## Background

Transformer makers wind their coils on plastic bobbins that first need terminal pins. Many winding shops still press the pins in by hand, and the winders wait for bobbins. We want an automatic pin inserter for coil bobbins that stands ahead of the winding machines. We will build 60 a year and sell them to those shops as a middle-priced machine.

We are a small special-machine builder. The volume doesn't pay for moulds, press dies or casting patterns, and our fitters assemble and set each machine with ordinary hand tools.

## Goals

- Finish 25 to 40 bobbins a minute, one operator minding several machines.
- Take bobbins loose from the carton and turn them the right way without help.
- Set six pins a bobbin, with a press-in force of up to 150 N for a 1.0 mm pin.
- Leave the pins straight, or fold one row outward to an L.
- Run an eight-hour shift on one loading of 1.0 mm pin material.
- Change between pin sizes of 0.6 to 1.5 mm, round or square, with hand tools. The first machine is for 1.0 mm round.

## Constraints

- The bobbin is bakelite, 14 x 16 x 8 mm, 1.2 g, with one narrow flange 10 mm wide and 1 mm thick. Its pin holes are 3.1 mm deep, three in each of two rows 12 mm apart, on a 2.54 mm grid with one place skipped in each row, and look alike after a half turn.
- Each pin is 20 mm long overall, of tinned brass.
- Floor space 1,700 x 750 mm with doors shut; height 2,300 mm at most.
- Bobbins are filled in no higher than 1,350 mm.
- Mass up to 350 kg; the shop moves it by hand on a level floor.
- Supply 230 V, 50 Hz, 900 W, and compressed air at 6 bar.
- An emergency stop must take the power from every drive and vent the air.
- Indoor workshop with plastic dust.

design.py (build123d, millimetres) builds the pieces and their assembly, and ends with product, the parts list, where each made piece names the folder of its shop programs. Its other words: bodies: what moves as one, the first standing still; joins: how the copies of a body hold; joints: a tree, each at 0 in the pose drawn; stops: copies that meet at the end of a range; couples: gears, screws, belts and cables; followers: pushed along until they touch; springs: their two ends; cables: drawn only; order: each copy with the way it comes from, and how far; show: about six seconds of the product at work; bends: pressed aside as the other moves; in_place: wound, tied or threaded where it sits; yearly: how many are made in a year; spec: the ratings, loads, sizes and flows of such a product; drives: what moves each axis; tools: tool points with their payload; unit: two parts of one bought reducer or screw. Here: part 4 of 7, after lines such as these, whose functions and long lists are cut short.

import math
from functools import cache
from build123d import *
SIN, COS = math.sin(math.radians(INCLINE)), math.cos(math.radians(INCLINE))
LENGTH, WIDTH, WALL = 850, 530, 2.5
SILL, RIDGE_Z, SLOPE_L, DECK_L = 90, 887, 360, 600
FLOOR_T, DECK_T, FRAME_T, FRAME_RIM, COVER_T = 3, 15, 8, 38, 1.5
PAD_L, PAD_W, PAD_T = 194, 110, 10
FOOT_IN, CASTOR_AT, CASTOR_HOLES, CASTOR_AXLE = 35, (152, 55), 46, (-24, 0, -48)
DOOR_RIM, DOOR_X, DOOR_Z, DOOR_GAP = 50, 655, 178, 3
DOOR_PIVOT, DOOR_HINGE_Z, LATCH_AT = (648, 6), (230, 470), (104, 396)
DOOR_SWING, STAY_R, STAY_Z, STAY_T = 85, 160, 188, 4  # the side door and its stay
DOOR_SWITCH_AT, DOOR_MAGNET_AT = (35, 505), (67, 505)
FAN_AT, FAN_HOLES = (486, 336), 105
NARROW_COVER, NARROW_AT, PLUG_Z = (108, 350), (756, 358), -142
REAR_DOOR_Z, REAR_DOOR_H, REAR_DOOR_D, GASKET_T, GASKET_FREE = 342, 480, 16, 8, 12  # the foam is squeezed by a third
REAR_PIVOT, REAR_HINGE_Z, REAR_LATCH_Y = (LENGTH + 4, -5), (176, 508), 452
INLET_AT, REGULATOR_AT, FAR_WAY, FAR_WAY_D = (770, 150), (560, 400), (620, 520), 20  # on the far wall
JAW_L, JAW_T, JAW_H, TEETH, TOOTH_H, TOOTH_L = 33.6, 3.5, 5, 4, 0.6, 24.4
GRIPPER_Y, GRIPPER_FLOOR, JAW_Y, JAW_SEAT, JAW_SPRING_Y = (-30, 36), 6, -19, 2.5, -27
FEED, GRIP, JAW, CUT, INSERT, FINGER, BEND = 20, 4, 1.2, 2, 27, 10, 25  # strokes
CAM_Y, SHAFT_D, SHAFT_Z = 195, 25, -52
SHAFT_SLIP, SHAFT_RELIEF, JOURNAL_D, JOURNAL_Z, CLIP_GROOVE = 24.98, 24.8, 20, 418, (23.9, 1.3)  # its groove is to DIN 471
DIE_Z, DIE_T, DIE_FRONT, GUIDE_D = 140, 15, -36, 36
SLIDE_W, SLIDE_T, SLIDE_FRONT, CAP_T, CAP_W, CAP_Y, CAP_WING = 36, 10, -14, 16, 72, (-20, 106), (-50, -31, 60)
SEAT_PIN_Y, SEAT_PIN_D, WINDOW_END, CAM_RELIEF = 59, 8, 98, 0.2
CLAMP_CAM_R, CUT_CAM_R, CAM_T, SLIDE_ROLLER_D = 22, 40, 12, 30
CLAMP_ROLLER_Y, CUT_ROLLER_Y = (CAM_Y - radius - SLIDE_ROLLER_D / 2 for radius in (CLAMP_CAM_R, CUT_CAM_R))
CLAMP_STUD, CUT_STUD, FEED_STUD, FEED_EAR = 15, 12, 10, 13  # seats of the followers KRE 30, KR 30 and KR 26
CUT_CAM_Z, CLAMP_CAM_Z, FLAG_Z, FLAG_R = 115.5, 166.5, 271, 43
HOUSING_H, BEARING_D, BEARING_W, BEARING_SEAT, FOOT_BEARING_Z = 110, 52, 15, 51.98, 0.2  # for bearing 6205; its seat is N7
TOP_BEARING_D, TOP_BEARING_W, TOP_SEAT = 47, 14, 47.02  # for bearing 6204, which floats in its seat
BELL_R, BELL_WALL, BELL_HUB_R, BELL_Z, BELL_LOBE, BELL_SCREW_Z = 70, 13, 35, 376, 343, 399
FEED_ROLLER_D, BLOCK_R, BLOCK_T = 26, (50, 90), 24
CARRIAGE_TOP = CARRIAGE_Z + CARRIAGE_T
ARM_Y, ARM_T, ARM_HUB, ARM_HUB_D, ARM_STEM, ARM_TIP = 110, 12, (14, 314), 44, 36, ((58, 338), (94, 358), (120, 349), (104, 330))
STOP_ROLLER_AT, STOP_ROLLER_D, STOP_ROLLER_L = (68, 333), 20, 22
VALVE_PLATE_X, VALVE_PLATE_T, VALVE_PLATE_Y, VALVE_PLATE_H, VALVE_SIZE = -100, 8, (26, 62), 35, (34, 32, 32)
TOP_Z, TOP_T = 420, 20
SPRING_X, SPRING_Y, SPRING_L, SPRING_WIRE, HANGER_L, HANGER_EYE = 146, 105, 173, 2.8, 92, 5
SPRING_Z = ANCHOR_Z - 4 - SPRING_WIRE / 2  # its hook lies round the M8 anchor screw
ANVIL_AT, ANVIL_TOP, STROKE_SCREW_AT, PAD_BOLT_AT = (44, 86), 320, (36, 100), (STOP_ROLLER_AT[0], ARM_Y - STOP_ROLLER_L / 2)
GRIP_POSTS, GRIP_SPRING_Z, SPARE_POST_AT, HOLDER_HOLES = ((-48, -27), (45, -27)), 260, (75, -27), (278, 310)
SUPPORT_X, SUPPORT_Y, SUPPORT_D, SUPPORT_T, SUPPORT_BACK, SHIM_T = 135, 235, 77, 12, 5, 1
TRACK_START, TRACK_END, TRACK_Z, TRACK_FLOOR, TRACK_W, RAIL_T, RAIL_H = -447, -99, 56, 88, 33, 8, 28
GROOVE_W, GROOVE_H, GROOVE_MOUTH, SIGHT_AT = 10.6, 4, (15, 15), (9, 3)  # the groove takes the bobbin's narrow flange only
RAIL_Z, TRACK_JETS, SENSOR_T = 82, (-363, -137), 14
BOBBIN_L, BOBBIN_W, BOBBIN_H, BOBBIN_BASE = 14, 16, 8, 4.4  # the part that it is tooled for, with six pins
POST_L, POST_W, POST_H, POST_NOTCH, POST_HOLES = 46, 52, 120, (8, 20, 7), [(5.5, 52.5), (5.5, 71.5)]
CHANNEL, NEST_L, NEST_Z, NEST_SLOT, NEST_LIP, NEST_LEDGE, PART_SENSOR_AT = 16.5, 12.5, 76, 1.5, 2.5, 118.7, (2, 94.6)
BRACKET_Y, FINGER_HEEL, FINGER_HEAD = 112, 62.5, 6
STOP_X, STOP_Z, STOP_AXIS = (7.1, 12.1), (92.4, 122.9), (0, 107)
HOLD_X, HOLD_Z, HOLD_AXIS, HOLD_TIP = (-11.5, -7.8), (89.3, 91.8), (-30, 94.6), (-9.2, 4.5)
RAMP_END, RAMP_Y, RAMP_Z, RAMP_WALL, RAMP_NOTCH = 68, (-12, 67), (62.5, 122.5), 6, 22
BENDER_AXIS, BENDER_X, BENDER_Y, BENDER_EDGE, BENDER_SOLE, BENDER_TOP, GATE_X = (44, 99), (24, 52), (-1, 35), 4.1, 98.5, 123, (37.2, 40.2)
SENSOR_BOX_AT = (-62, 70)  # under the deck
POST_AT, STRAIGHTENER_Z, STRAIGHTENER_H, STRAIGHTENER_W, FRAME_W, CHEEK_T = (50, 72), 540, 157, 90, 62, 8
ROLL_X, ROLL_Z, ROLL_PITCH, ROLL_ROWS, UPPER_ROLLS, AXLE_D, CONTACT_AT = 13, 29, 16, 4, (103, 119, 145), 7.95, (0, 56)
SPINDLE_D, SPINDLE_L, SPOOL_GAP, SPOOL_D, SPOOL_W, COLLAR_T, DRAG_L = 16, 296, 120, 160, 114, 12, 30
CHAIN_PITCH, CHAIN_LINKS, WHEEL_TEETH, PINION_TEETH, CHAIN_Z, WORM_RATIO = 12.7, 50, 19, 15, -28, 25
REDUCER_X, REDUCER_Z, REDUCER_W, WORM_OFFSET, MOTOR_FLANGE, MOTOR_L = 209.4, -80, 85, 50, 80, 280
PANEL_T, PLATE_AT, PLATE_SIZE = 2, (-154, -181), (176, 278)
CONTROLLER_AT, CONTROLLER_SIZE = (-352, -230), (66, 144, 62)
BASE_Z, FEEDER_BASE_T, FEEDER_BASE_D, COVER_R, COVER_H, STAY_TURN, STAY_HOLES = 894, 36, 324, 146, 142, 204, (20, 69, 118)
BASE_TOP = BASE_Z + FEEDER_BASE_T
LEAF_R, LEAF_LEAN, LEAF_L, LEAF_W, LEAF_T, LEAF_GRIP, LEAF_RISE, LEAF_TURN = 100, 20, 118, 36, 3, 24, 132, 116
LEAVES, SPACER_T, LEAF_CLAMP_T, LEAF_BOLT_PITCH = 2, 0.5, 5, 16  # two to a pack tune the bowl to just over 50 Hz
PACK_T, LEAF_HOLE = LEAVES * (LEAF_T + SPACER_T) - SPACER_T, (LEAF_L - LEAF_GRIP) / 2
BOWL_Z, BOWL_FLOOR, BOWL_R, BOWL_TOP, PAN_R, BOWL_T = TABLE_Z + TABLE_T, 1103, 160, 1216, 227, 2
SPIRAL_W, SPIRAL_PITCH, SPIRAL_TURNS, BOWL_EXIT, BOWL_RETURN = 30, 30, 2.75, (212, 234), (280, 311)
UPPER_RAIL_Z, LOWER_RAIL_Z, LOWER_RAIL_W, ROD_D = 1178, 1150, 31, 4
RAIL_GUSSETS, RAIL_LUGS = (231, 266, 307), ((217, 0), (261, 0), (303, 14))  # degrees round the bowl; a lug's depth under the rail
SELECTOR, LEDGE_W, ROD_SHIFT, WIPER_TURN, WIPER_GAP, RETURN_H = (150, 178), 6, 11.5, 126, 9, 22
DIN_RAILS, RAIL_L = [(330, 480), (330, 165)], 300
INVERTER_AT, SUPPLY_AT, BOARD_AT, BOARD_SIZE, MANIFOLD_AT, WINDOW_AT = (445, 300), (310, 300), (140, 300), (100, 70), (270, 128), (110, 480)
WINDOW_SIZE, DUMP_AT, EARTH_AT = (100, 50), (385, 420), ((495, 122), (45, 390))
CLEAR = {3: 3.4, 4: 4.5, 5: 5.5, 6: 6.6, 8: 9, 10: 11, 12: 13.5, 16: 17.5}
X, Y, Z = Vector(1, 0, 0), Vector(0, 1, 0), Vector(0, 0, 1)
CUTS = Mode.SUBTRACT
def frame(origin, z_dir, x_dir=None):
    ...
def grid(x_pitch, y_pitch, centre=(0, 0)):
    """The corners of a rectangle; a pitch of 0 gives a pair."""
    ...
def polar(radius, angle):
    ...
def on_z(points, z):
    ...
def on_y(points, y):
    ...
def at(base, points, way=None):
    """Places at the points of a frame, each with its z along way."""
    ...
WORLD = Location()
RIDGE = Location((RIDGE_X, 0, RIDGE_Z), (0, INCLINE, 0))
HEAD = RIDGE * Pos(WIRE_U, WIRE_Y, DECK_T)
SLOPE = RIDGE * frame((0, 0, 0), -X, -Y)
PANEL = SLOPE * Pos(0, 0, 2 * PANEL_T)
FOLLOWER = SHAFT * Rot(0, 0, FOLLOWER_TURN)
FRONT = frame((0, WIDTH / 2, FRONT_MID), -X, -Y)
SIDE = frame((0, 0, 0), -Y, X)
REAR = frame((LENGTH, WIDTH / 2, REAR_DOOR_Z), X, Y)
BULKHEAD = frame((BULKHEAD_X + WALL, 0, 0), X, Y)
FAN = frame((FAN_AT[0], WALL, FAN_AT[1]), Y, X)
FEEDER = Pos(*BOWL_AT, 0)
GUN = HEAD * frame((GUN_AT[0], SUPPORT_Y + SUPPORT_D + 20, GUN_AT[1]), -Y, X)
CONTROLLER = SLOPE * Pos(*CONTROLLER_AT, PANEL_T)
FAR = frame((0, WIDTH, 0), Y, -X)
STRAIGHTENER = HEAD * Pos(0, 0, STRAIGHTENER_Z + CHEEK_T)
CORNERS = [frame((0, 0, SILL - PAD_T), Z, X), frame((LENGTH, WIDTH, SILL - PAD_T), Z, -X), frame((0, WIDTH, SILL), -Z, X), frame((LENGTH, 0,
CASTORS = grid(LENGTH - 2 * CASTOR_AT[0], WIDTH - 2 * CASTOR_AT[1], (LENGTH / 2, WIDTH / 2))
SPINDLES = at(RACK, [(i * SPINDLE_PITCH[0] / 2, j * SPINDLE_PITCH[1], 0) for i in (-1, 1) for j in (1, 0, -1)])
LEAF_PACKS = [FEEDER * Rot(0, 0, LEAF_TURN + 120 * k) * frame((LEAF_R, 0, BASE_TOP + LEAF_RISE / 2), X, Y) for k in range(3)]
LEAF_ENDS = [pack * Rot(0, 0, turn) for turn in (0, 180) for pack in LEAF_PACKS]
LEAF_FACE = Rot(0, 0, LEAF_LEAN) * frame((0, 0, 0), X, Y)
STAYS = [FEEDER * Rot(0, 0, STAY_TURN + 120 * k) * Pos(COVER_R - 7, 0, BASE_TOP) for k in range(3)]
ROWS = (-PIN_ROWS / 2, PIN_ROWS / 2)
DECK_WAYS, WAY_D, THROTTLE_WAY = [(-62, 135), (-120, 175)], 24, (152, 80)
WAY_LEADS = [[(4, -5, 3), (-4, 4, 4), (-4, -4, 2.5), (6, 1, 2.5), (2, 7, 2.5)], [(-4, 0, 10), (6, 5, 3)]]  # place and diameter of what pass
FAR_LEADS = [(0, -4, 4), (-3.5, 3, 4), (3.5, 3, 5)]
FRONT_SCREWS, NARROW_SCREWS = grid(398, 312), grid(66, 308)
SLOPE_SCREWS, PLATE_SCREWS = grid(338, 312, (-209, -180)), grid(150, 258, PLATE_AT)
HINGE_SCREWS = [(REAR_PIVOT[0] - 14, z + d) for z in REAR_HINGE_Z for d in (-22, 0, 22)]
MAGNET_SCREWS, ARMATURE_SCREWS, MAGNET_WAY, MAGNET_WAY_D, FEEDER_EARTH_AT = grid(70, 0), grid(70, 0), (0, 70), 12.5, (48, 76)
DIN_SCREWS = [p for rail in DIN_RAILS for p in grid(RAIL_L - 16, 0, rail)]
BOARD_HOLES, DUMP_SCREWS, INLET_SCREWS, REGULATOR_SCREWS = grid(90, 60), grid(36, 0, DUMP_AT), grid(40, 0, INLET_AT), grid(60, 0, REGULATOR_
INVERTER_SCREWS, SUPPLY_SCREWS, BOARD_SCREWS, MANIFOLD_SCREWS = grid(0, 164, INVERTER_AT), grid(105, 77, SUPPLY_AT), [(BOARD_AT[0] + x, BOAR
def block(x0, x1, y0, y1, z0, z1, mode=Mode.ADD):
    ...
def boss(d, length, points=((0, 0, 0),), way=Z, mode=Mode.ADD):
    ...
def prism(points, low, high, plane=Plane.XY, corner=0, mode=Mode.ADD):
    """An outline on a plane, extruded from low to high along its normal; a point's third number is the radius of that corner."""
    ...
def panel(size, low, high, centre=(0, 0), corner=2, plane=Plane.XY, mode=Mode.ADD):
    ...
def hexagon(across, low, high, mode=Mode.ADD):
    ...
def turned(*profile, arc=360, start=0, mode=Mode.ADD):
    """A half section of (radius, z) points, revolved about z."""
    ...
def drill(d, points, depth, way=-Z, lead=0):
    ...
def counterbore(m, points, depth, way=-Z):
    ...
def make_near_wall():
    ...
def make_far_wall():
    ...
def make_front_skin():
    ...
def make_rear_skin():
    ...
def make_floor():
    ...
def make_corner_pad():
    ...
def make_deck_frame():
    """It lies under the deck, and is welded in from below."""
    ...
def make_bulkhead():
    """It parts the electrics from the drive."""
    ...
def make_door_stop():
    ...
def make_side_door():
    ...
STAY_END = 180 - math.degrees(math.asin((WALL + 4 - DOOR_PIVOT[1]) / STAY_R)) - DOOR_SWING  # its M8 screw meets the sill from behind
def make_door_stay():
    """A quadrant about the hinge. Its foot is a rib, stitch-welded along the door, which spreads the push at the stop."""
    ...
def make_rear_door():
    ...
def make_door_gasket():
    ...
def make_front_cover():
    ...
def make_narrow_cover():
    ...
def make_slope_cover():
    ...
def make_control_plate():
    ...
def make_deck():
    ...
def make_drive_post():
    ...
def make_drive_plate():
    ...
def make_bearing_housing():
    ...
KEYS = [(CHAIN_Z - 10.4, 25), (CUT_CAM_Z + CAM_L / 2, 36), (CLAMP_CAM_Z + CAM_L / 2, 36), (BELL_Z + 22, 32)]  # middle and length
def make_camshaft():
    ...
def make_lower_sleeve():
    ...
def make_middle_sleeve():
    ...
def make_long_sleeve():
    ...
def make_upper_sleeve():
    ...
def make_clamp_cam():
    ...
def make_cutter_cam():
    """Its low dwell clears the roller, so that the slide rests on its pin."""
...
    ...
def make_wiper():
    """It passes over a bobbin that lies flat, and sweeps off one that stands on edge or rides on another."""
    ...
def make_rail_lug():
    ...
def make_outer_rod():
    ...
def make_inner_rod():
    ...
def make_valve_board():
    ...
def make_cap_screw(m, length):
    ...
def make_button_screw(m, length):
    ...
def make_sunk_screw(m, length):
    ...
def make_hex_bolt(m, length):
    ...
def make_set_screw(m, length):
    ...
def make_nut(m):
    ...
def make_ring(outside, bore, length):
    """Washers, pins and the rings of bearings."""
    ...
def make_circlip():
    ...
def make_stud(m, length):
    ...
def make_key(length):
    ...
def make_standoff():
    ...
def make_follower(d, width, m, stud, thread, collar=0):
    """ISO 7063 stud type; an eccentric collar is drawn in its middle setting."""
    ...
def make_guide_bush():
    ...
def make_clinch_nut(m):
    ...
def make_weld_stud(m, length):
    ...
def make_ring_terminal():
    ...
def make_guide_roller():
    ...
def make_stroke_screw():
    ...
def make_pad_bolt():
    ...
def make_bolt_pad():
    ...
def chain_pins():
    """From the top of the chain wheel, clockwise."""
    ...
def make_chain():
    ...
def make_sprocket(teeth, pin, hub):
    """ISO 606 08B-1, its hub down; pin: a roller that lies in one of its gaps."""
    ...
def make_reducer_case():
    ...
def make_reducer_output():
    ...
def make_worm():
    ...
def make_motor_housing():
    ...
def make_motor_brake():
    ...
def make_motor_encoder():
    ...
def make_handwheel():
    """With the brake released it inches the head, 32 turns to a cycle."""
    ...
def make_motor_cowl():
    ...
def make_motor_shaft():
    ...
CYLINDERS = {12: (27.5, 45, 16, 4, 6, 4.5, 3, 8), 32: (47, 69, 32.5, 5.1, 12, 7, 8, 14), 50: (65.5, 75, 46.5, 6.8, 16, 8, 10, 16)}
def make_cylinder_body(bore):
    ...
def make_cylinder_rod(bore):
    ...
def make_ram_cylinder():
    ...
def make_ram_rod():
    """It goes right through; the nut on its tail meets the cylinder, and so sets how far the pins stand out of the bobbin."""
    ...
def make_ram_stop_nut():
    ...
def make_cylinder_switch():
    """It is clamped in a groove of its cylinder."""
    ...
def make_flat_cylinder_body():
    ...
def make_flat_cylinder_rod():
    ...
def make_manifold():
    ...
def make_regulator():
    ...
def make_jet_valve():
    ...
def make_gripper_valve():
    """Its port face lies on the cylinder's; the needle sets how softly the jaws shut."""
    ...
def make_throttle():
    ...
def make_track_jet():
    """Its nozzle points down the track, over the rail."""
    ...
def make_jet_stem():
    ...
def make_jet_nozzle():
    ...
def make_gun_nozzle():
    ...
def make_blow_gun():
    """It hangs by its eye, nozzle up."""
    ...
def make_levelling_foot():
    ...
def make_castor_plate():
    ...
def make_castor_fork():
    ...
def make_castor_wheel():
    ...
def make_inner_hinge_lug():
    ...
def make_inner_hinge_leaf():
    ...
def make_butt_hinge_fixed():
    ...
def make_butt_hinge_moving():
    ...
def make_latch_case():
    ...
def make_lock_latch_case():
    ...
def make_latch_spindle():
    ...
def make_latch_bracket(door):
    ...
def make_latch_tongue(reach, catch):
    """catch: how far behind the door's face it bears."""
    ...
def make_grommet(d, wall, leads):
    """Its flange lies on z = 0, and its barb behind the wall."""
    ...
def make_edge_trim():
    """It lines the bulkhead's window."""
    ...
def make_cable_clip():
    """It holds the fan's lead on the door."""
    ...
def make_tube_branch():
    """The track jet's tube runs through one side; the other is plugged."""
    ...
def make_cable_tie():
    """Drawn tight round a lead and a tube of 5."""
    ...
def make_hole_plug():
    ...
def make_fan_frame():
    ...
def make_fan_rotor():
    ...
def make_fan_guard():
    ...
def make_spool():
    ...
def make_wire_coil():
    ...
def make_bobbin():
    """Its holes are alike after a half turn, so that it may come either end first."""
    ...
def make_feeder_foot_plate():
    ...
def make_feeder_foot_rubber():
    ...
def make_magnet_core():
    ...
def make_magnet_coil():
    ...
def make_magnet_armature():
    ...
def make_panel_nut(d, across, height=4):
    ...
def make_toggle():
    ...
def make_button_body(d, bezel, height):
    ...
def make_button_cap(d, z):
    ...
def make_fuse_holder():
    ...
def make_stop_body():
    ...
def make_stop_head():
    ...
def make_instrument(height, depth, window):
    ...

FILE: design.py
def make_instrument_clip(height):
    with BuildPart() as clip:
        panel((49, height + 2), -PANEL_T - 6, -PANEL_T)
        panel((44.8, 44.8 if height == 48 else 22), -PANEL_T - 6, -PANEL_T, corner=0.5, mode=CUTS)
    return clip.part


def make_instrument_glass(window):
    with BuildPart() as glass:
        panel(window[:2], 6, 7, (0, window[2]), 1)
    return glass.part


def make_timer_dial():
    with BuildPart() as dial:
        turned((0, 6), (17, 6), (17, 10), (9, 11), (8, 17), (0, 17))
    return dial.part


def make_bowl_controller():
    w, h, d = CONTROLLER_SIZE
    with BuildPart() as box:
        panel((w, h), 0, d)
        drill(4, on_z(grid(0, 100, (12, 0)), 0), 8, Z)
    return box.part


def make_controller_knobs():
    with BuildPart() as knob:
        turned((0, 0), (12, 0), (12, 3), (9.5, 4), (8.5, 16), (0, 16))
    return knob.part


def make_controller_rocker():
    with BuildPart() as rocker:
        panel((11, 16), 0, 4, corner=1)
    return rocker.part


def make_controller_plug():
    with BuildPart() as plug:
        turned((0, 0), (9, 0), (9, 12), (7, 13), (7, 30), (5, 38), (0, 38))
    return plug.part


def make_tower_base():
    with BuildPart() as base:
        turned((3, -18), (6, -18), (6, 0), (8.5, 0), (8.5, 72), (13, 72), (14, 88), (24, 94), (26, 100), (26, 166), (3, 166))
    return base.part


def make_tower_lens():
    with BuildPart() as lens:
        turned((0, 0), (24, 0), (24, 4), (26, 4), (26, 64), (0, 64))
    return lens.part


def make_tower_cap():
    with BuildPart() as cap:
        turned((0, 0), (26, 0), (26, 10), (22, 17), (12, 21), (0, 22))
    return cap.part


LAMP_NECK = [(0, 0, 50), (-5, 0, 100), (4, -3, 142), (23, -8, 202), (34, -12, 268), (28, -12, 321), (3, -6, 345), (-24, 3, 340), (-47, 15, 313), (-61, 31, 270), (-61, 47, 223)]  # down the deck, across and up, from its base
LAMP_AIM = Vector(0, 1, -3).normalized()


def make_work_lamp():
    with BuildPart() as lamp:
        turned((0, 0), (36, 0), (36, 12), (32, 32), (22, 46), (14, 52), (14, 58), (0, 58))
        for turn in range(20, 360, 60):
            prism([(10, 6), (38, 6), (36, 36), (26, 50), (10, 54)], -3, 3, Plane.XZ.rotated((0, 0, turn)))
        with BuildLine():
            neck = Spline(*LAMP_NECK, tangents=[Z, LAMP_AIM], tangent_scalars=[1, 1])
        with BuildSketch(Plane(neck @ 0, z_dir=Z)):
            Circle(10.5)
        sweep()
        turns = round(neck.length / 7)
        with Locations(*[frame(neck @ (k / turns), neck % (k / turns)) for k in range(2, turns - 1)]):
            Cylinder(12, 3.5)  # the turns of the gooseneck
        with Locations(frame(neck @ 1 - LAMP_AIM * 8, LAMP_AIM, X)):
            Cylinder(14, 10, align=(Align.CENTER, Align.CENTER, Align.MIN))
            with Locations((0, 0, 56)):
                Cylinder(38, 96)
            with Locations((0, 0, 68)):
                with PolarLocations(38.5, 36):
                    Box(3, 3, 42, mode=CUTS)  # cooling ribs
            with Locations((0, 0, 104)):
                Cylinder(32, 10, mode=CUTS)
            with Locations(Rot(0, 0, 205) * Pos(38, 0, 26)):
                Box(6, 10, 15)  # its switch
        drill(5, on_z(grid(0, 44), 0), 12, Z)
    return lamp.part


def make_home_switch():
    """Its nose ends 2 mm short of the flag."""
    with BuildPart() as switch:
        boss(12, SUPPORT_Y + SUPPORT_D - CAM_Y - FLAG_R + 8, [(0, 0, 10)], -Z)
    return switch.part


def make_track_sensor():
    with BuildPart() as sensor:
        panel((34, 28), 0, SENSOR_T)
        counterbore(4, on_z(grid(20, 0), SENSOR_T), SENSOR_T)
        drill(6, [(SIGHT_AT[1], 14, SIGHT_AT[0])], 0.5, -Y)  # its lens
    return sensor.part


def make_door_switch():
    """The switch and its coded magnet have the same case."""
    with BuildPart() as case:
        panel((26, 36), 0, 13)
        drill(CLEAR[4], on_z(grid(0, 22), 0), 13, Z)
    return case.part


def make_wire_contact():
    with BuildPart() as contact:
        panel((12, 16), 0, 6, corner=1.5)
        drill(CLEAR[4], [(0, 0, 6)], 6)
    return contact.part


def make_part_sensor():
    with BuildPart() as head:
        boss(5, 9, way=-Z)
        hexagon(7, 0, 3)
        boss(4, 10)
    return head.part


SENSOR_PORTS = [(x, y) for y in (-18, 0, 18) for x in (-7, 7)]

def make_sensor_box():
    """The leads of the nest's sensor and the cylinders' switches plug into it."""
    with BuildPart() as box:
        panel((30, 70), 0, 16, corner=3)
        boss(10, 6, on_z(SENSOR_PORTS, 16))
        counterbore(4, on_z(grid(0, 60), 16), 16)
    return box.part


def make_din_rail():
    with BuildPart() as rail:
        half = [(13.5, 0), (13.5, 6.5), (17.5, 6.5), (17.5, 7.5), (12.5, 7.5), (12.5, 1)]  # EN 60715 TH 35-7.5
        prism(half + [(-y, z) for y, z in half[::-1]], -RAIL_L / 2, RAIL_L / 2, Plane.YZ)
        drill(CLEAR[4], on_z(grid(RAIL_L - 16, 0), 1), 1)
    return rail.part


def make_rail_device(width, height, depth, poles):
    """A case that clips on the rail, with a row of terminals along its top and bottom."""
    with BuildPart() as device:
        block(-width / 2, width / 2, -height / 2, height / 2, 3.5, depth - 16)
        block(-width / 2, width / 2, -height / 4, height / 4, depth - 16, depth)
        block(-width / 2, width / 2, -17.5, 17.5, 6.5, 7.5, CUTS)
        block(-width / 2, width / 2, -14, 14, 0, 6.5, CUTS)
        drill(4.2, [(width * ((k + 0.5) / poles - 0.5), side * 0.38 * height, depth - 16) for k in range(poles) for side in (-1, 1)], 4)
    return device.part


def make_inverter():
    with BuildPart() as inverter:
        panel((72, 178), 0, 3)
        panel((72, 146), 3, 125, corner=4)
        for k in range(-3, 4):
            block(9 * k - 2.5, 9 * k + 2.5, -80, 80, 8, 40, CUTS)  # heat sink
        panel((50, 22), 124, 125, (0, 42), mode=CUTS)
        boss(16, 8, [(0, 8, 125)])
        drill(CLEAR[4], on_z(grid(0, 164), 3), 3)
    return inverter.part


def make_power_supply():
    with BuildPart() as supply:
        block(-64.5, 64.5, -48.5, 48.5, 0, 30)
        block(47.5, 64.5, -48.5, 48.5, 24, 30, CUTS)
        drill(4.5, [(56, 9.5 * k, 24) for k in range(-3, 4)], 8)  # the terminals lie under a cover
        drill(3, on_z(grid(105, 77), 0), 5, Z)
    return supply.part


def make_mains_inlet():
    with BuildPart() as inlet:
        panel((50, 23), 0, 3, corner=4)
        panel((27.6, 19.6), -22, 0, corner=1)
        panel((24, 16), -13, 3, mode=CUTS)
        drill(CLEAR[3], on_z(grid(40, 0), 3), 3)
    return inlet.part


# ---------------------------------------------------------------- places

CASTOR_PLACES = at(WORLD, on_z(CASTORS, SILL - PAD_T))
CASTOR_AXLES = [place * frame(CASTOR_AXLE, Y) for place in CASTOR_PLACES]
NARROW, GUARD = SIDE * Pos(*NARROW_AT, 0), SIDE * Pos(*FAN_AT, 0)
INLET, REGULATOR = (FAR * Pos(-x, z, 0) for x, z in (INLET_AT, REGULATOR_AT))
MANIFOLD = BULKHEAD * frame((*MANIFOLD_AT, -WALL), -Z, -X)
REAR_HINGES = at(WORLD, [(*REAR_PIVOT, z) for z in REAR_HINGE_Z])
RAM_CYLINDER = HEAD * Pos(0, 0, -DECK_T - CYLINDERS[50][1])
BRACKET = HEAD * frame((0, BRACKET_Y + 10, 0), -Y, X)
HOLD_CYLINDER, STOP_CYLINDER = (HEAD * frame((x, BRACKET_Y, z), -Y, X) for x, z in (HOLD_AXIS, STOP_AXIS))
BENDER_CYLINDER = HEAD * frame((BENDER_AXIS[0], RAMP_Y[1] + CYLINDERS[32][1], BENDER_AXIS[1]), -Y, X)
SWITCHES = [cylinder * Rot(0, 0, turn) * Pos(CYLINDERS[bore][0] / 2, 0, z) for cylinder, bore, turn, z in (
    (RAM_CYLINDER, 50, 180, 24), (RAM_CYLINDER, 50, 90, 50), (HOLD_CYLINDER, 12, 180, 23), (STOP_CYLINDER, 12, 0, 23), (BENDER_CYLINDER, 32, 0, 46))]
SENSOR_BOX = HEAD * frame((*SENSOR_BOX_AT, -DECK_T), -Z, X)
PART_SENSOR = HEAD * frame((PART_SENSOR_AT[0], POST_W / 2, PART_SENSOR_AT[1]), Y)
RAILS = [HEAD * frame((0, side * TRACK_W / 2, RAIL_Z), Y * side, X) for side in (-1, 1)]
SIDE_PLATE = HEAD * frame((0, -TRACK_W / 2 - RAIL_T, 0), -Y, X)
TRACK_SENSOR = HEAD * frame((TRACK_START, 0, 64), -X, -Y)
ON_CARRIAGE = HEAD * Pos(0, 0, CARRIAGE_TOP)
PAD_BOLT = HEAD * Pos(*PAD_BOLT_AT, STOP_ROLLER_AT[1] + STOP_ROLLER_D / 2 + FEED - 0.5)  # its pad meets the stop roller before the anvil meets the stroke screw
STOP_ARM = HEAD * frame((0, ARM_Y + ARM_T, 0), -Y, X)
STOP_ROLLER = STOP_ARM * Pos(*STOP_ROLLER_AT, ARM_T)
VALVE_PLATE = ON_CARRIAGE * frame((VALVE_PLATE_X, 0, 0), X, Y)
SUPPORT_STEP = HEAD * frame((0, SUPPORT_Y + SUPPORT_D - SUPPORT_BACK, 0), -Y, X)
HOME_SWITCH = HEAD * frame((0, SUPPORT_Y + SUPPORT_D, FLAG_Z + CAM_T / 2), Y)
CHEEKS = [STRAIGHTENER * frame((0, y, 0), -Y, X) for y in (-STRAIGHTENER_W / 2, STRAIGHTENER_W / 2 + CHEEK_T)]
SPOOLS = [place * Pos(0, 0, SPOOL_GAP) for place in SPINDLES]
LEAF_LAYERS = [[pack * LEAF_FACE * Pos(0, 0, k * (LEAF_T + SPACER_T) - PACK_T / 2) for pack in LEAF_PACKS] for k in range(LEAVES)]
LEAF_PLACES = [place for layer in LEAF_LAYERS for place in layer]
SPACER_PLACES = [place * Pos(x, 0, LEAF_T) for layer in LEAF_LAYERS[:-1] for place in layer for x in (-LEAF_HOLE, LEAF_HOLE)]
LEAF_CLAMPS = [end * LEAF_FACE * Pos(-LEAF_HOLE, 0, PACK_T / 2) for end in LEAF_ENDS]
LEAF_WASHERS = [place for clamp in LEAF_CLAMPS for place in at(clamp, on_z(grid(0, LEAF_BOLT_PITCH), LEAF_CLAMP_T))]
COVER_SCREWS = [stay * frame((7.8, 0, z), X) for stay, heights in zip(STAYS, (STAY_HOLES, STAY_HOLES[:1], STAY_HOLES[:1])) for z in heights]
CONTROLLER_KNOBS, CONTROLLER_ROCKER = [(-6, 22), (-6, -22)], (18, -20)
CONTROLLER_PLUG = CONTROLLER * frame((10, -CONTROLLER_SIZE[1] / 2, 32), -Y)
TOTALISER_WINDOW, COUNTER_WINDOW, TIMER_WINDOW = (36, 12, 0), (38, 22, 8), (42, 42, 0)
FAN_CLIP = FAN * Pos(104, 0, 0)
HANGER_Z = SPRING_Z + SPRING_L - 0.5 - HANGER_EYE
DUMP_VALVE = BULKHEAD * frame((*DUMP_AT, -WALL), -Z, -X)
FAR_GLAND = FAR * Pos(-FAR_WAY[0], FAR_WAY[1], 0)
DOOR_STAY = Pos(*DOOR_PIVOT, STAY_Z)
DOOR_SWITCH, DOOR_MAGNET = (frame((x, WALL + 1, z), Y, X) for x, z in (DOOR_SWITCH_AT, DOOR_MAGNET_AT))
CLAMP_ROLLER, CUT_ROLLER = HEAD * Pos(0, CLAMP_ROLLER_Y, DIE_Z + DIE_T + SLIDE_T + 1), HEAD * frame((0, CUT_ROLLER_Y, DIE_Z - SLIDE_T - 1), -Z, X)
FEED_ROLLER = FOLLOWER * frame((0, -BELL_R - 1, BELL_LOBE - FEED_ROLLER_D / 2), Y)
JET_BLOCKS = at(HEAD, [(x, -(TRACK_W + RAIL_T) / 2, RAIL_Z + RAIL_H / 2) for x in TRACK_JETS])
WIRE_CONTACT = HEAD * frame((*CONTACT_AT, STRAIGHTENER_Z), -Z, X)
CABINET_EARTHS = [BULKHEAD * frame((*EARTH_AT[0], 0), Z, Y), BULKHEAD * frame((*EARTH_AT[1], -WALL), -Z, X)]
SIDE_EARTH, REAR_EARTH = frame((596, WALL, 410), Y, X), REAR * frame((-190, 20, GASKET_T + REAR_DOOR_D - COVER_T), -Z, -Y)
PANEL_EARTH, DECK_EARTH = SLOPE * frame((-280, -100, 0), -Z, -Y), HEAD * frame((-100, -100, -DECK_T), -Z, X)
PLATE_EARTH = PANEL * frame((-142, -238, -PANEL_T), -Z, X)
EARTHS = [*CABINET_EARTHS, SIDE_EARTH, DECK_EARTH, PANEL_EARTH, PLATE_EARTH, REAR_EARTH]
FEEDER_EARTH = FEEDER * frame((*FEEDER_EARTH_AT, BASE_TOP), Z, -X)
GUIDES = [FEEDER * frame(start + Z * z, (end - start).cross(Z), end - start) for (start, end), z in ((EXIT_GUIDE, UPPER_RAIL_Z), (RETURN_GUIDE, BOWL_FLOOR + BOWL_T))]
TIE_WAY = Vector(polar(1, 70)[0], 0, polar(1, 70)[1])
WIPER = FEEDER * Rot(0, 0, WIPER_TURN) * frame((BOWL_R + BOWL_T, 0, LOWER_RAIL_Z + BOWL_T + WIPER_GAP), X, Y)
LUGS = [FEEDER * Rot(0, 0, angle) * frame((PAN_R + BOWL_T, 0, LOWER_RAIL_Z - depth), X, Y) for angle, depth in RAIL_LUGS]
TIES = [frame(Vector(-10, 210, 970) + TIE_WAY * k, TIE_WAY, Y) for k in (0, 18, 47)]
TUBE_BRANCH = frame((-27, 214, 938), TIE_WAY, Y.cross(-TIE_WAY))
JAW_PLACES = [Pos(0, row + JAW_ROOT, SLIDE_T - JAW_H) for row in ROWS]
IN_GRIPPER, ON_DIE_PLATE = ON_CARRIAGE * Pos(0, 0, GRIPPER_FLOOR), HEAD * Pos(0, 0, DIE_Z + DIE_T)
WAITING_AT = (238, 243.5, 252, 257.5, 263, 268.5, 291, 296.5, 302, 307.5, 313, 321, 326.5, 332, 340, 345.5)  # degrees round the bowl
WAITING = [FEEDER * Rot(0, 0, a + 90) * Pos(0, -BOWL_R - BOWL_T - BOBBIN_W / 2 - 0.3, UPPER_RAIL_Z + BOWL_T) for a in WAITING_AT]
CLIMBING_AT = (2, 8, 16, 22, 28, 34, 41, 60, 66, 72, 80, 87, 98, 104, 114, 120)  # and on the last turn of the spiral
CLIMB_R = BOWL_R - BOBBIN_W / 2 - 0.5
CLIMBING = [FEEDER * Rot(0, 0, a + 90) * Pos(0, -CLIMB_R, spiral_height(a) + 0.02) * Rot(0, -math.degrees(math.atan(SPIRAL_PITCH / (2 * math.pi * CLIMB_R))), 0) for a in CLIMBING_AT]
GUSSET_Y = (450, 500)
CLAMP_MID, CUTTER_MID = DIE_Z + DIE_T + SLIDE_T / 2, DIE_Z - SLIDE_T / 2
GRIP_HOOKS = [(x + side * 3, y, GRIP_SPRING_Z) for (x, y), side in zip(GRIP_POSTS, (-1, 1))]
GUN_HOSE = GUN * Pos(-4, -106, 10)
UP, HEAD_X, HEAD_UP, SLOPE_OUT = Z, Vector(COS, 0, -SIN), Vector(SIN, 0, COS), Vector(-COS, 0, SIN)


# ---------------------------------------------------------------- assembly

if __name__ == "__main__":
    floor = make_floor()
    corner_pad = make_corner_pad()
    far_wall = make_far_wall()
    clinch_nut_m3 = make_clinch_nut(3)
    clinch_nut_m5 = make_clinch_nut(5)
    bulkhead = make_bulkhead()
    clinch_nut_m4 = make_clinch_nut(4)
    weld_stud_5x12 = make_weld_stud(5, 12)
    ring_terminal = make_ring_terminal()
    nut_m5 = make_nut(5)
    front_skin = make_front_skin()
    rear_skin = make_rear_skin()
    deck_frame = make_deck_frame()
    near_wall = make_near_wall()
    weld_stud_4x20 = make_weld_stud(4, 20)
    door_stop = make_door_stop()
    side_door = make_side_door()
    door_stay = make_door_stay()
    inner_hinge_lug = make_inner_hinge_lug()
    inner_hinge_leaf = make_inner_hinge_leaf()
    cap_screw_8x30 = make_cap_screw(8, 30)
    nut_m8 = make_nut(8)
    door_switch = make_door_switch()
    nut_m4 = make_nut(4)
    fan_frame = make_fan_frame()
    fan_rotor = make_fan_rotor()
    cable_clip = make_cable_clip()
    fan_guard = make_fan_guard()
    cap_screw_4x50 = make_cap_screw(4, 50)
    latch_case = make_latch_case()
    latch_spindle = make_latch_spindle()
    side_latch_bracket = make_latch_bracket(WALL)
    cap_screw_4x8 = make_cap_screw(4, 8)
    side_tongue = make_latch_tongue(64, WALL + 0.3)
    button_screw_4x8 = make_button_screw(4, 8)
    nut_m16 = make_nut(16)
    levelling_foot = make_levelling_foot()
    castor_plate = make_castor_plate()
    castor_fork = make_castor_fork()
    castor_wheel = make_castor_wheel()
    button_screw_6x10 = make_button_screw(6, 10)
    slide_base = make_slide_base()
    slide_base_washer = make_ring(16, 8.4, 1.6)
    cap_screw_8x16 = make_cap_screw(8, 16)
    edge_trim = make_edge_trim()
    power_supply = make_power_supply()
    cap_screw_3x6 = make_cap_screw(3, 6)
    inverter = make_inverter()
    manifold = make_manifold()
    cap_screw_4x25 = make_cap_screw(4, 25)
    jet_valve = make_jet_valve()
    cap_screw_4x10 = make_cap_screw(4, 10)
    far_wall_grommet = make_grommet(FAR_WAY_D, WALL, FAR_LEADS)
    din_rail = make_din_rail()
    button_screw_4x6 = make_button_screw(4, 6)
    breaker = make_rail_device(36, 82, 72, 2)
    contactor = make_rail_device(45, 77, 84, 4)
    plc = make_rail_device(130, 90, 75, 14)
    terminals = make_rail_device(124, 48, 44, 20)
    relay = make_rail_device(16, 78, 64, 2)
    standoff = make_standoff()
    valve_board = make_valve_board()
    mains_inlet = make_mains_inlet()
    cap_screw_3x8 = make_cap_screw(3, 8)
    regulator = make_regulator()
    cap_screw_5x8 = make_cap_screw(5, 8)
    deck = make_deck()
    sensor_grommet = make_grommet(WAY_D, DECK_T, WAY_LEADS[0])
    track_grommet = make_grommet(WAY_D, DECK_T, WAY_LEADS[1])
    bearing_housing = make_bearing_housing()
    dowel_6x24 = make_ring(6, 0, 24)
    circlip = make_circlip()
    foot_bearing_outer = make_ring(BEARING_D, 33.7, BEARING_W)
    foot_bearing_inner = make_ring(33.6, SHAFT_D, BEARING_W)
    cap_screw_8x25 = make_cap_screw(8, 25)
    drive_post = make_drive_post()
    sunk_screw_8x30 = make_sunk_screw(8, 30)
    nest_post = make_nest_post()
    sunk_screw_6x25 = make_sunk_screw(6, 25)
    ram_cylinder = make_ram_cylinder()
    ram_rod = make_ram_rod()
    cylinder_switch = make_cylinder_switch()
    ram_stop_nut = make_ram_stop_nut()
    ram_lock_nut = make_panel_nut(16, 24, 8)
    sensor_box = make_sensor_box()
    cap_screw_6x80 = make_cap_screw(6, 80)
    stud_10x30 = make_stud(10, 30)
    ram = make_ram()
    nest = make_nest()
    cap_screw_6x16 = make_cap_screw(6, 16)
    cylinder_bracket = make_cylinder_bracket()
    bender_cylinder = make_cylinder_body(32)
    bender_rod = make_cylinder_rod(32)
    stop_cylinder = make_cylinder_body(12)
    stop_rod = make_cylinder_rod(12)
    cap_screw_6x20 = make_cap_screw(6, 20)
    cap_screw_4x16 = make_cap_screw(4, 16)
    bender = make_bender()
    finger = make_finger()
    hold_finger = make_hold_finger()
    cap_screw_3x12 = make_cap_screw(3, 12)
    cap_screw_5x75 = make_cap_screw(5, 75)
    stud_8x22 = make_stud(8, 22)
    cap_screw_6x25 = make_cap_screw(6, 25)
    exit_ramp = make_exit_ramp()
    cap_screw_5x16 = make_cap_screw(5, 16)
    track_foot = make_track_foot()
    track_riser = make_track_riser()
    track_saddle = make_track_saddle()
    riser_washer = make_ring(12, 6.4, 1.6)
    entry_block = make_entry_block()
    track_bed = make_track_bed()
    track_rail = make_track_rail()
    track_side_plate = make_track_side_plate()
    track_cover = make_track_cover()
    cap_screw_6x12 = make_cap_screw(6, 12)
    jet_stem = make_jet_stem()
    jet_nozzle = make_jet_nozzle()
    track_jet = make_track_jet()
    cap_screw_3x14 = make_cap_screw(3, 14)
    track_sensor = make_track_sensor()
    cap_screw_4x20 = make_cap_screw(4, 20)
    part_sensor = make_part_sensor()
    chute_stand = make_chute_stand()
    chute = make_chute()
    cap_screw_5x10 = make_cap_screw(5, 10)
    bobbin = make_bobbin()
    camshaft = make_camshaft()
    lower_sleeve = make_lower_sleeve()
    plate_cam_key = make_key(KEYS[1][1])
    set_screw_6x8 = make_set_screw(6, 8)
    cutter_cam = make_cutter_cam()
    die_plate = make_die_plate()
    die = make_die()
    blade = make_blade()
    dowel_6x40 = make_ring(6, 0, 40)
    wire_jaw = make_wire_jaw()
    spring_seat_pin = make_ring(SEAT_PIN_D, 0, 45)
    clamp_slide = make_clamp_slide()
    clamp_roller_shim = make_ring(21, 15.1, 1)
    clamp_roller = make_follower(SLIDE_ROLLER_D, 14, 12, 24.8, 13, CLAMP_STUD)
    feed_roller_nut = make_panel_nut(10, 16, 5)
    cutter_slide = make_cutter_slide()
    slide_spring = make_slide_spring()
    clamp_cap = make_clamp_cap()
    cutter_cap = make_cutter_cap()
    slide_roller_shim = make_ring(18, 12.1, 1)
    slide_roller_nut = make_panel_nut(12, 18, 6)
    cutter_roller = make_follower(SLIDE_ROLLER_D, 14, 12, 24.8, 13)
    throttle = make_throttle()
    pillar = make_pillar()
    pillar_foot = make_pillar_foot()
    pillar_washer = make_ring(24, 13, 2.5)
    cap_screw_12x190 = make_cap_screw(12, 190)
    middle_sleeve = make_middle_sleeve()
    clamp_cam = make_clamp_cam()
    long_sleeve = make_long_sleeve()
    timing_flag = make_timing_flag()
    set_screw_6x10 = make_set_screw(6, 10)
    upper_sleeve = make_upper_sleeve()
    carriage = make_carriage()
    guide_bush = make_guide_bush()
    roller_block = make_roller_block()
    stop_arm = make_stop_arm()
    stop_roller = make_stop_roller()
    stop_roller_pin = make_stop_roller_pin()
    valve_plate = make_valve_plate()
    gripper_valve = make_gripper_valve()
    cap_screw_6x35 = make_cap_screw(6, 35)
    cap_screw_4x35 = make_cap_screw(4, 35)
    cap_screw_3x16 = make_cap_screw(3, 16)
    anvil = make_anvil()
    cap_screw_8x35 = make_cap_screw(8, 35)
    feed_roller = make_follower(FEED_ROLLER_D, 12, 10, 22.8, 12)
    guide_holder = make_guide_holder()
    wire_guide = make_wire_guide()
    gripper_base = make_gripper_base()
    dowel_6x30 = make_ring(6, 0, 30)
    gripper_jaw = make_gripper_jaw()
    jaw_spring = make_jaw_spring()
    gripper_slide = make_gripper_slide()
    gripper_cap = make_gripper_cap()
    cap_screw_5x35 = make_cap_screw(5, 35)
    flat_cylinder_body = make_flat_cylinder_body()
    flat_cylinder_rod = make_flat_cylinder_rod()
    cap_screw_5x50 = make_cap_screw(5, 50)
    cap_screw_5x30 = make_cap_screw(5, 30)
    gripper_spring = make_gripper_spring()
    cap_screw_8x45 = make_cap_screw(8, 45)
    bell_cam_key = make_key(32)
    bell_cam = make_bell_cam()
    cap_screw_8x20 = make_cap_screw(8, 20)
    support_foot = make_support_foot()
    support_cheek = make_support_cheek()
    support_back = make_support_back()
    support_step = make_support_step()
    setting_block = make_setting_block()
    support_cap = make_support_cap()
    home_switch = make_home_switch()
    home_switch_nut = make_panel_nut(12, 17)
    cap_screw_10x25 = make_cap_screw(10, 25)
    support_shim = make_support_shim()
    top_plate = make_top_plate()
    top_bearing_shim = make_ring(28, JOURNAL_D + 0.1, TOP_Z - JOURNAL_Z)
    top_bearing_outer = make_ring(TOP_BEARING_D, 28.7, TOP_BEARING_W)
    top_bearing_inner = make_ring(28.6, JOURNAL_D, TOP_BEARING_W)
    nut_m14 = make_nut(14)

    pad_bolt = make_pad_bolt()
    bolt_pad = make_bolt_pad()
    straightener_post = make_straightener_post()
    mast = make_mast()
    mast_washer = make_ring(30, 17, 3)
    cap_screw_16x50 = make_cap_screw(16, 50)
    mast_socket = make_mast_socket()
    set_screw_8x10 = make_set_screw(8, 10)
    stud_12x70 = make_stud(12, 70)
    pillar_nut = make_pillar_nut()
    nut_m10 = make_nut(10)
    stroke_screw = make_stroke_screw()
    spring_hanger = make_spring_hanger()
    carriage_spring = make_carriage_spring()
    blow_gun = make_blow_gun()
    gun_nozzle = make_gun_nozzle()
    cap_screw_5x25 = make_cap_screw(5, 25)
    tower_base = make_tower_base()
    tower_lens = make_tower_lens()
    tower_cap = make_tower_cap()
    work_lamp = make_work_lamp()
    sprocket_key = make_key(25)
    chain_wheel = make_sprocket(WHEEL_TEETH, chain_pins()[0], 55)
    set_screw_6x12 = make_set_screw(6, 12)
    reducer_case = make_reducer_case()
    reducer_output = make_reducer_output()
    worm = make_worm()
    motor_housing = make_motor_housing()
    motor_shaft = make_motor_shaft()
    motor_brake = make_motor_brake()
    motor_encoder = make_motor_encoder()
    handwheel = make_handwheel()
    motor_cowl = make_motor_cowl()
    drive_plate = make_drive_plate()
    chain_pinion = make_sprocket(PINION_TEETH, chain_pins()[20] - X * REDUCER_X, 45)
    chain = make_chain()
    sunk_screw_8x25 = make_sunk_screw(8, 25)
    straightener_base = make_straightener_base()
    straightener_cheek = make_straightener_cheek()
    roller_axle = make_roller_axle()
    guide_roller = make_guide_roller()
    straightener_top = make_straightener_top()
    wire_contact = make_wire_contact()
    cap_screw_4x12 = make_cap_screw(4, 12)
    mast_saddle = make_mast_saddle()
    spool_plate = make_spool_plate()
    spindle = make_spindle()
    collar = make_collar()
    spool = make_spool()
    wire_coil = make_wire_coil()
    drag_spring = make_drag_spring()
    set_screw_5x8 = make_set_screw(5, 8)
    slope_cover = make_slope_cover()
    control_plate = make_control_plate()
    toggle = make_toggle()
    toggle_nut = make_panel_nut(12, 15, 2.5)
    lit_button = make_button_body(16, 22, 7)
    lit_button_cap = make_button_cap(17, 7)
    start_button = make_button_body(22, 30, 9)
    start_button_cap = make_button_cap(24, 9)
    stop_body = make_stop_body()
    stop_head = make_stop_head()
    fuse_holder = make_fuse_holder()
    fuse_holder_nut = make_panel_nut(12, 15)
    small_button_nut = make_panel_nut(16, 19)
    large_button_nut = make_panel_nut(22, 26)
    totaliser = make_instrument(24, 48, TOTALISER_WINDOW)
    totaliser_display = make_instrument_glass(TOTALISER_WINDOW)
    totaliser_clip = make_instrument_clip(24)
    counter = make_instrument(48, 70, COUNTER_WINDOW)
    counter_display = make_instrument_glass(COUNTER_WINDOW)
    counter_clip = make_instrument_clip(48)
    timer = make_instrument(48, 64, TIMER_WINDOW)
    timer_dial = make_timer_dial()
    bowl_controller = make_bowl_controller()
    controller_knobs = make_controller_knobs()
    controller_rocker = make_controller_rocker()
    controller_plug = make_controller_plug()
    button_screw_5x8 = make_button_screw(5, 8)
    front_cover = make_front_cover()
    narrow_cover = make_narrow_cover()
    hole_plug = make_hole_plug()
    door_gasket = make_door_gasket()
    rear_door = make_rear_door()
    lock_latch_case = make_lock_latch_case()
    rear_latch_bracket = make_latch_bracket(COVER_T)
    rear_tongue = make_latch_tongue(48, GASKET_T + REAR_DOOR_D + WALL)
    butt_hinge_fixed = make_butt_hinge_fixed()
    butt_hinge_moving = make_butt_hinge_moving()
    jack_block = make_jack_block()
    cap_screw_6x30 = make_cap_screw(6, 30)
    hex_bolt_10x80 = make_hex_bolt(10, 80)
    slider = make_slider()
    gusset = make_gusset()
    shelf = make_shelf()
    hex_bolt_8x25 = make_hex_bolt(8, 25)
    feeder_base = make_feeder_base()
    feeder_foot_rubber = make_feeder_foot_rubber()
    feeder_foot_plate = make_feeder_foot_plate()
    magnet_grommet = make_grommet(MAGNET_WAY_D, FEEDER_BASE_T, [(0, 0, 7)])
    leaf_block = make_leaf_block()
    magnet_core = make_magnet_core()
    magnet_coil = make_magnet_coil()
    magnet_armature = make_magnet_armature()
    feeder_base_washer = make_ring(13.5, 8.7, 2)
    cap_screw_8x50 = make_cap_screw(8, 50)
    leaf_spring = make_leaf_spring()
    leaf_spacer = make_leaf_spacer()
    leaf_clamp = make_leaf_clamp()
    feeder_table = make_feeder_table()
    sunk_screw_8x35 = make_sunk_screw(8, 35)
    cover_stay = make_cover_stay()
    cap_screw_6x45 = make_cap_screw(6, 45)
    feeder_cover = make_feeder_cover()
    cover_washer = make_ring(15, 5.3, 1.2)
    button_screw_5x10 = make_button_screw(5, 10)
    bowl_foot = make_bowl_foot()
    bowl_skirt = make_bowl_skirt()
    bowl_hub = make_bowl_hub()
    bowl_floor = make_bowl_floor()
    bowl_wall = make_bowl_wall()
    spiral_track = make_spiral_track()
    exit_guide = make_exit_guide()
    cover_plate = make_cover_plate()
    pan_fence = make_pan_fence()
    return_guide = make_return_guide()
    pan_wall = make_pan_wall()
    lower_rail = make_lower_rail()
    outer_rod = make_outer_rod()
    inner_rod = make_inner_rod()
    upper_rail = make_upper_rail()
    upper_rod = make_upper_rod()
    wiper = make_wiper()
    rail_gusset = make_rail_gusset()
    rail_lug = make_rail_lug()
    cap_screw_4x6 = make_cap_screw(4, 6)
    cable_tie = make_cable_tie()
    tube_branch = make_tube_branch()
    bowl_washer = make_ring(19.5, 13, 2)
    hex_bolt_12x40 = make_hex_bolt(12, 40)
    assembly = Compound(children=[
        Pos(0, 0, SILL) * floor,  # Floor-1
        *[place * corner_pad for place in CORNERS],  # Corner pad
        SIDE * Pos(0, 0, WALL - WIDTH) * far_wall,  # Far wall-1
        *[place * clinch_nut_m3 for place in at(WORLD, on_y(INLET_SCREWS, WIDTH - WALL), -Y) + at(BULKHEAD, on_z(BOARD_SCREWS, -WALL), -Z)],  # Small clinch nut
        BULKHEAD * bulkhead,  # Bulkhead-1
        *[place * clinch_nut_m4 for place in at(BULKHEAD, on_z(DIN_SCREWS + INVERTER_SCREWS, -WALL), -Z) + at(BULKHEAD, on_z(MANIFOLD_SCREWS + DUMP_SCREWS, 0))],  # Bulkhead nut
        *[place * weld_stud_5x12 for place in EARTHS],  # Earth stud
        *[place * ring_terminal for place in [stud * Pos(0, 0, 1) for stud in EARTHS] + [FEEDER_EARTH]],  # Earth lug
        *[place * nut_m5 for place in [stud * Pos(0, 0, 1.8) for stud in EARTHS]],  # Earth nut
        WORLD * front_skin,  # Front skin-1
        *[place * clinch_nut_m5 for place in at(FRONT, on_z(FRONT_SCREWS, -WALL), -Z) + at(SLOPE, on_z(SLOPE_SCREWS, -WALL), -Z) + at(NARROW, on_z(NARROW_SCREWS, -WALL), -Z) + at(WORLD, on_y(REGULATOR_SCREWS, WIDTH - WALL), -Y)],  # Wall nut
        WORLD * rear_skin,  # Rear skin-1
        RIDGE * deck_frame,  # Deck frame-1
        SIDE * near_wall,  # Near wall-1
        *[place * clinch_nut_m4 for place in at(SIDE, on_z(HINGE_SCREWS, -WALL), -Z)],  # Hinge nut
        *[place * weld_stud_4x20 for half in (DOOR_SWITCH, DOOR_MAGNET) for place in at(half, on_z(grid(0, 22), -1))],  # Switch stud
        SIDE * Pos(DOOR_RIM, 260, -WALL) * door_stop,  # Door stop-1
        SIDE * side_door,  # Side door-1
        DOOR_STAY * door_stay,  # Door stay-1
        *[place * inner_hinge_lug for place in at(WORLD, [(*DOOR_PIVOT, z) for z in DOOR_HINGE_Z])],  # Side hinge lug
        *[place * inner_hinge_leaf for place in at(WORLD, [(*DOOR_PIVOT, z) for z in DOOR_HINGE_Z])],  # Side hinge leaf
        DOOR_STAY * Pos(*polar(STAY_R, STAY_END), STAY_T) * cap_screw_8x30,  # Door stay screw-1
        DOOR_STAY * frame((*polar(STAY_R, STAY_END), 0), -Z) * nut_m8,  # Door stay nut-1
        DOOR_SWITCH * door_switch,  # Door switch-1
        *[place * nut_m4 for half in (DOOR_SWITCH, DOOR_MAGNET) for place in at(half, on_z(grid(0, 22), 13))],  # Door switch nut
        DOOR_MAGNET * door_switch,  # Door magnet-1
        FAN * fan_frame,  # Fan-1
        FAN * fan_rotor,  # Fan rotor-1
        FAN_CLIP * cable_clip,  # Fan cable clip-1
        GUARD * fan_guard,  # Fan guard-1
        *[place * cap_screw_4x50 for place in at(GUARD, on_z(grid(FAN_HOLES, FAN_HOLES), 1.6))],  # Fan screw
        *[place * nut_m4 for place in at(FAN, on_z(grid(FAN_HOLES, FAN_HOLES), 38))],  # Fan nut
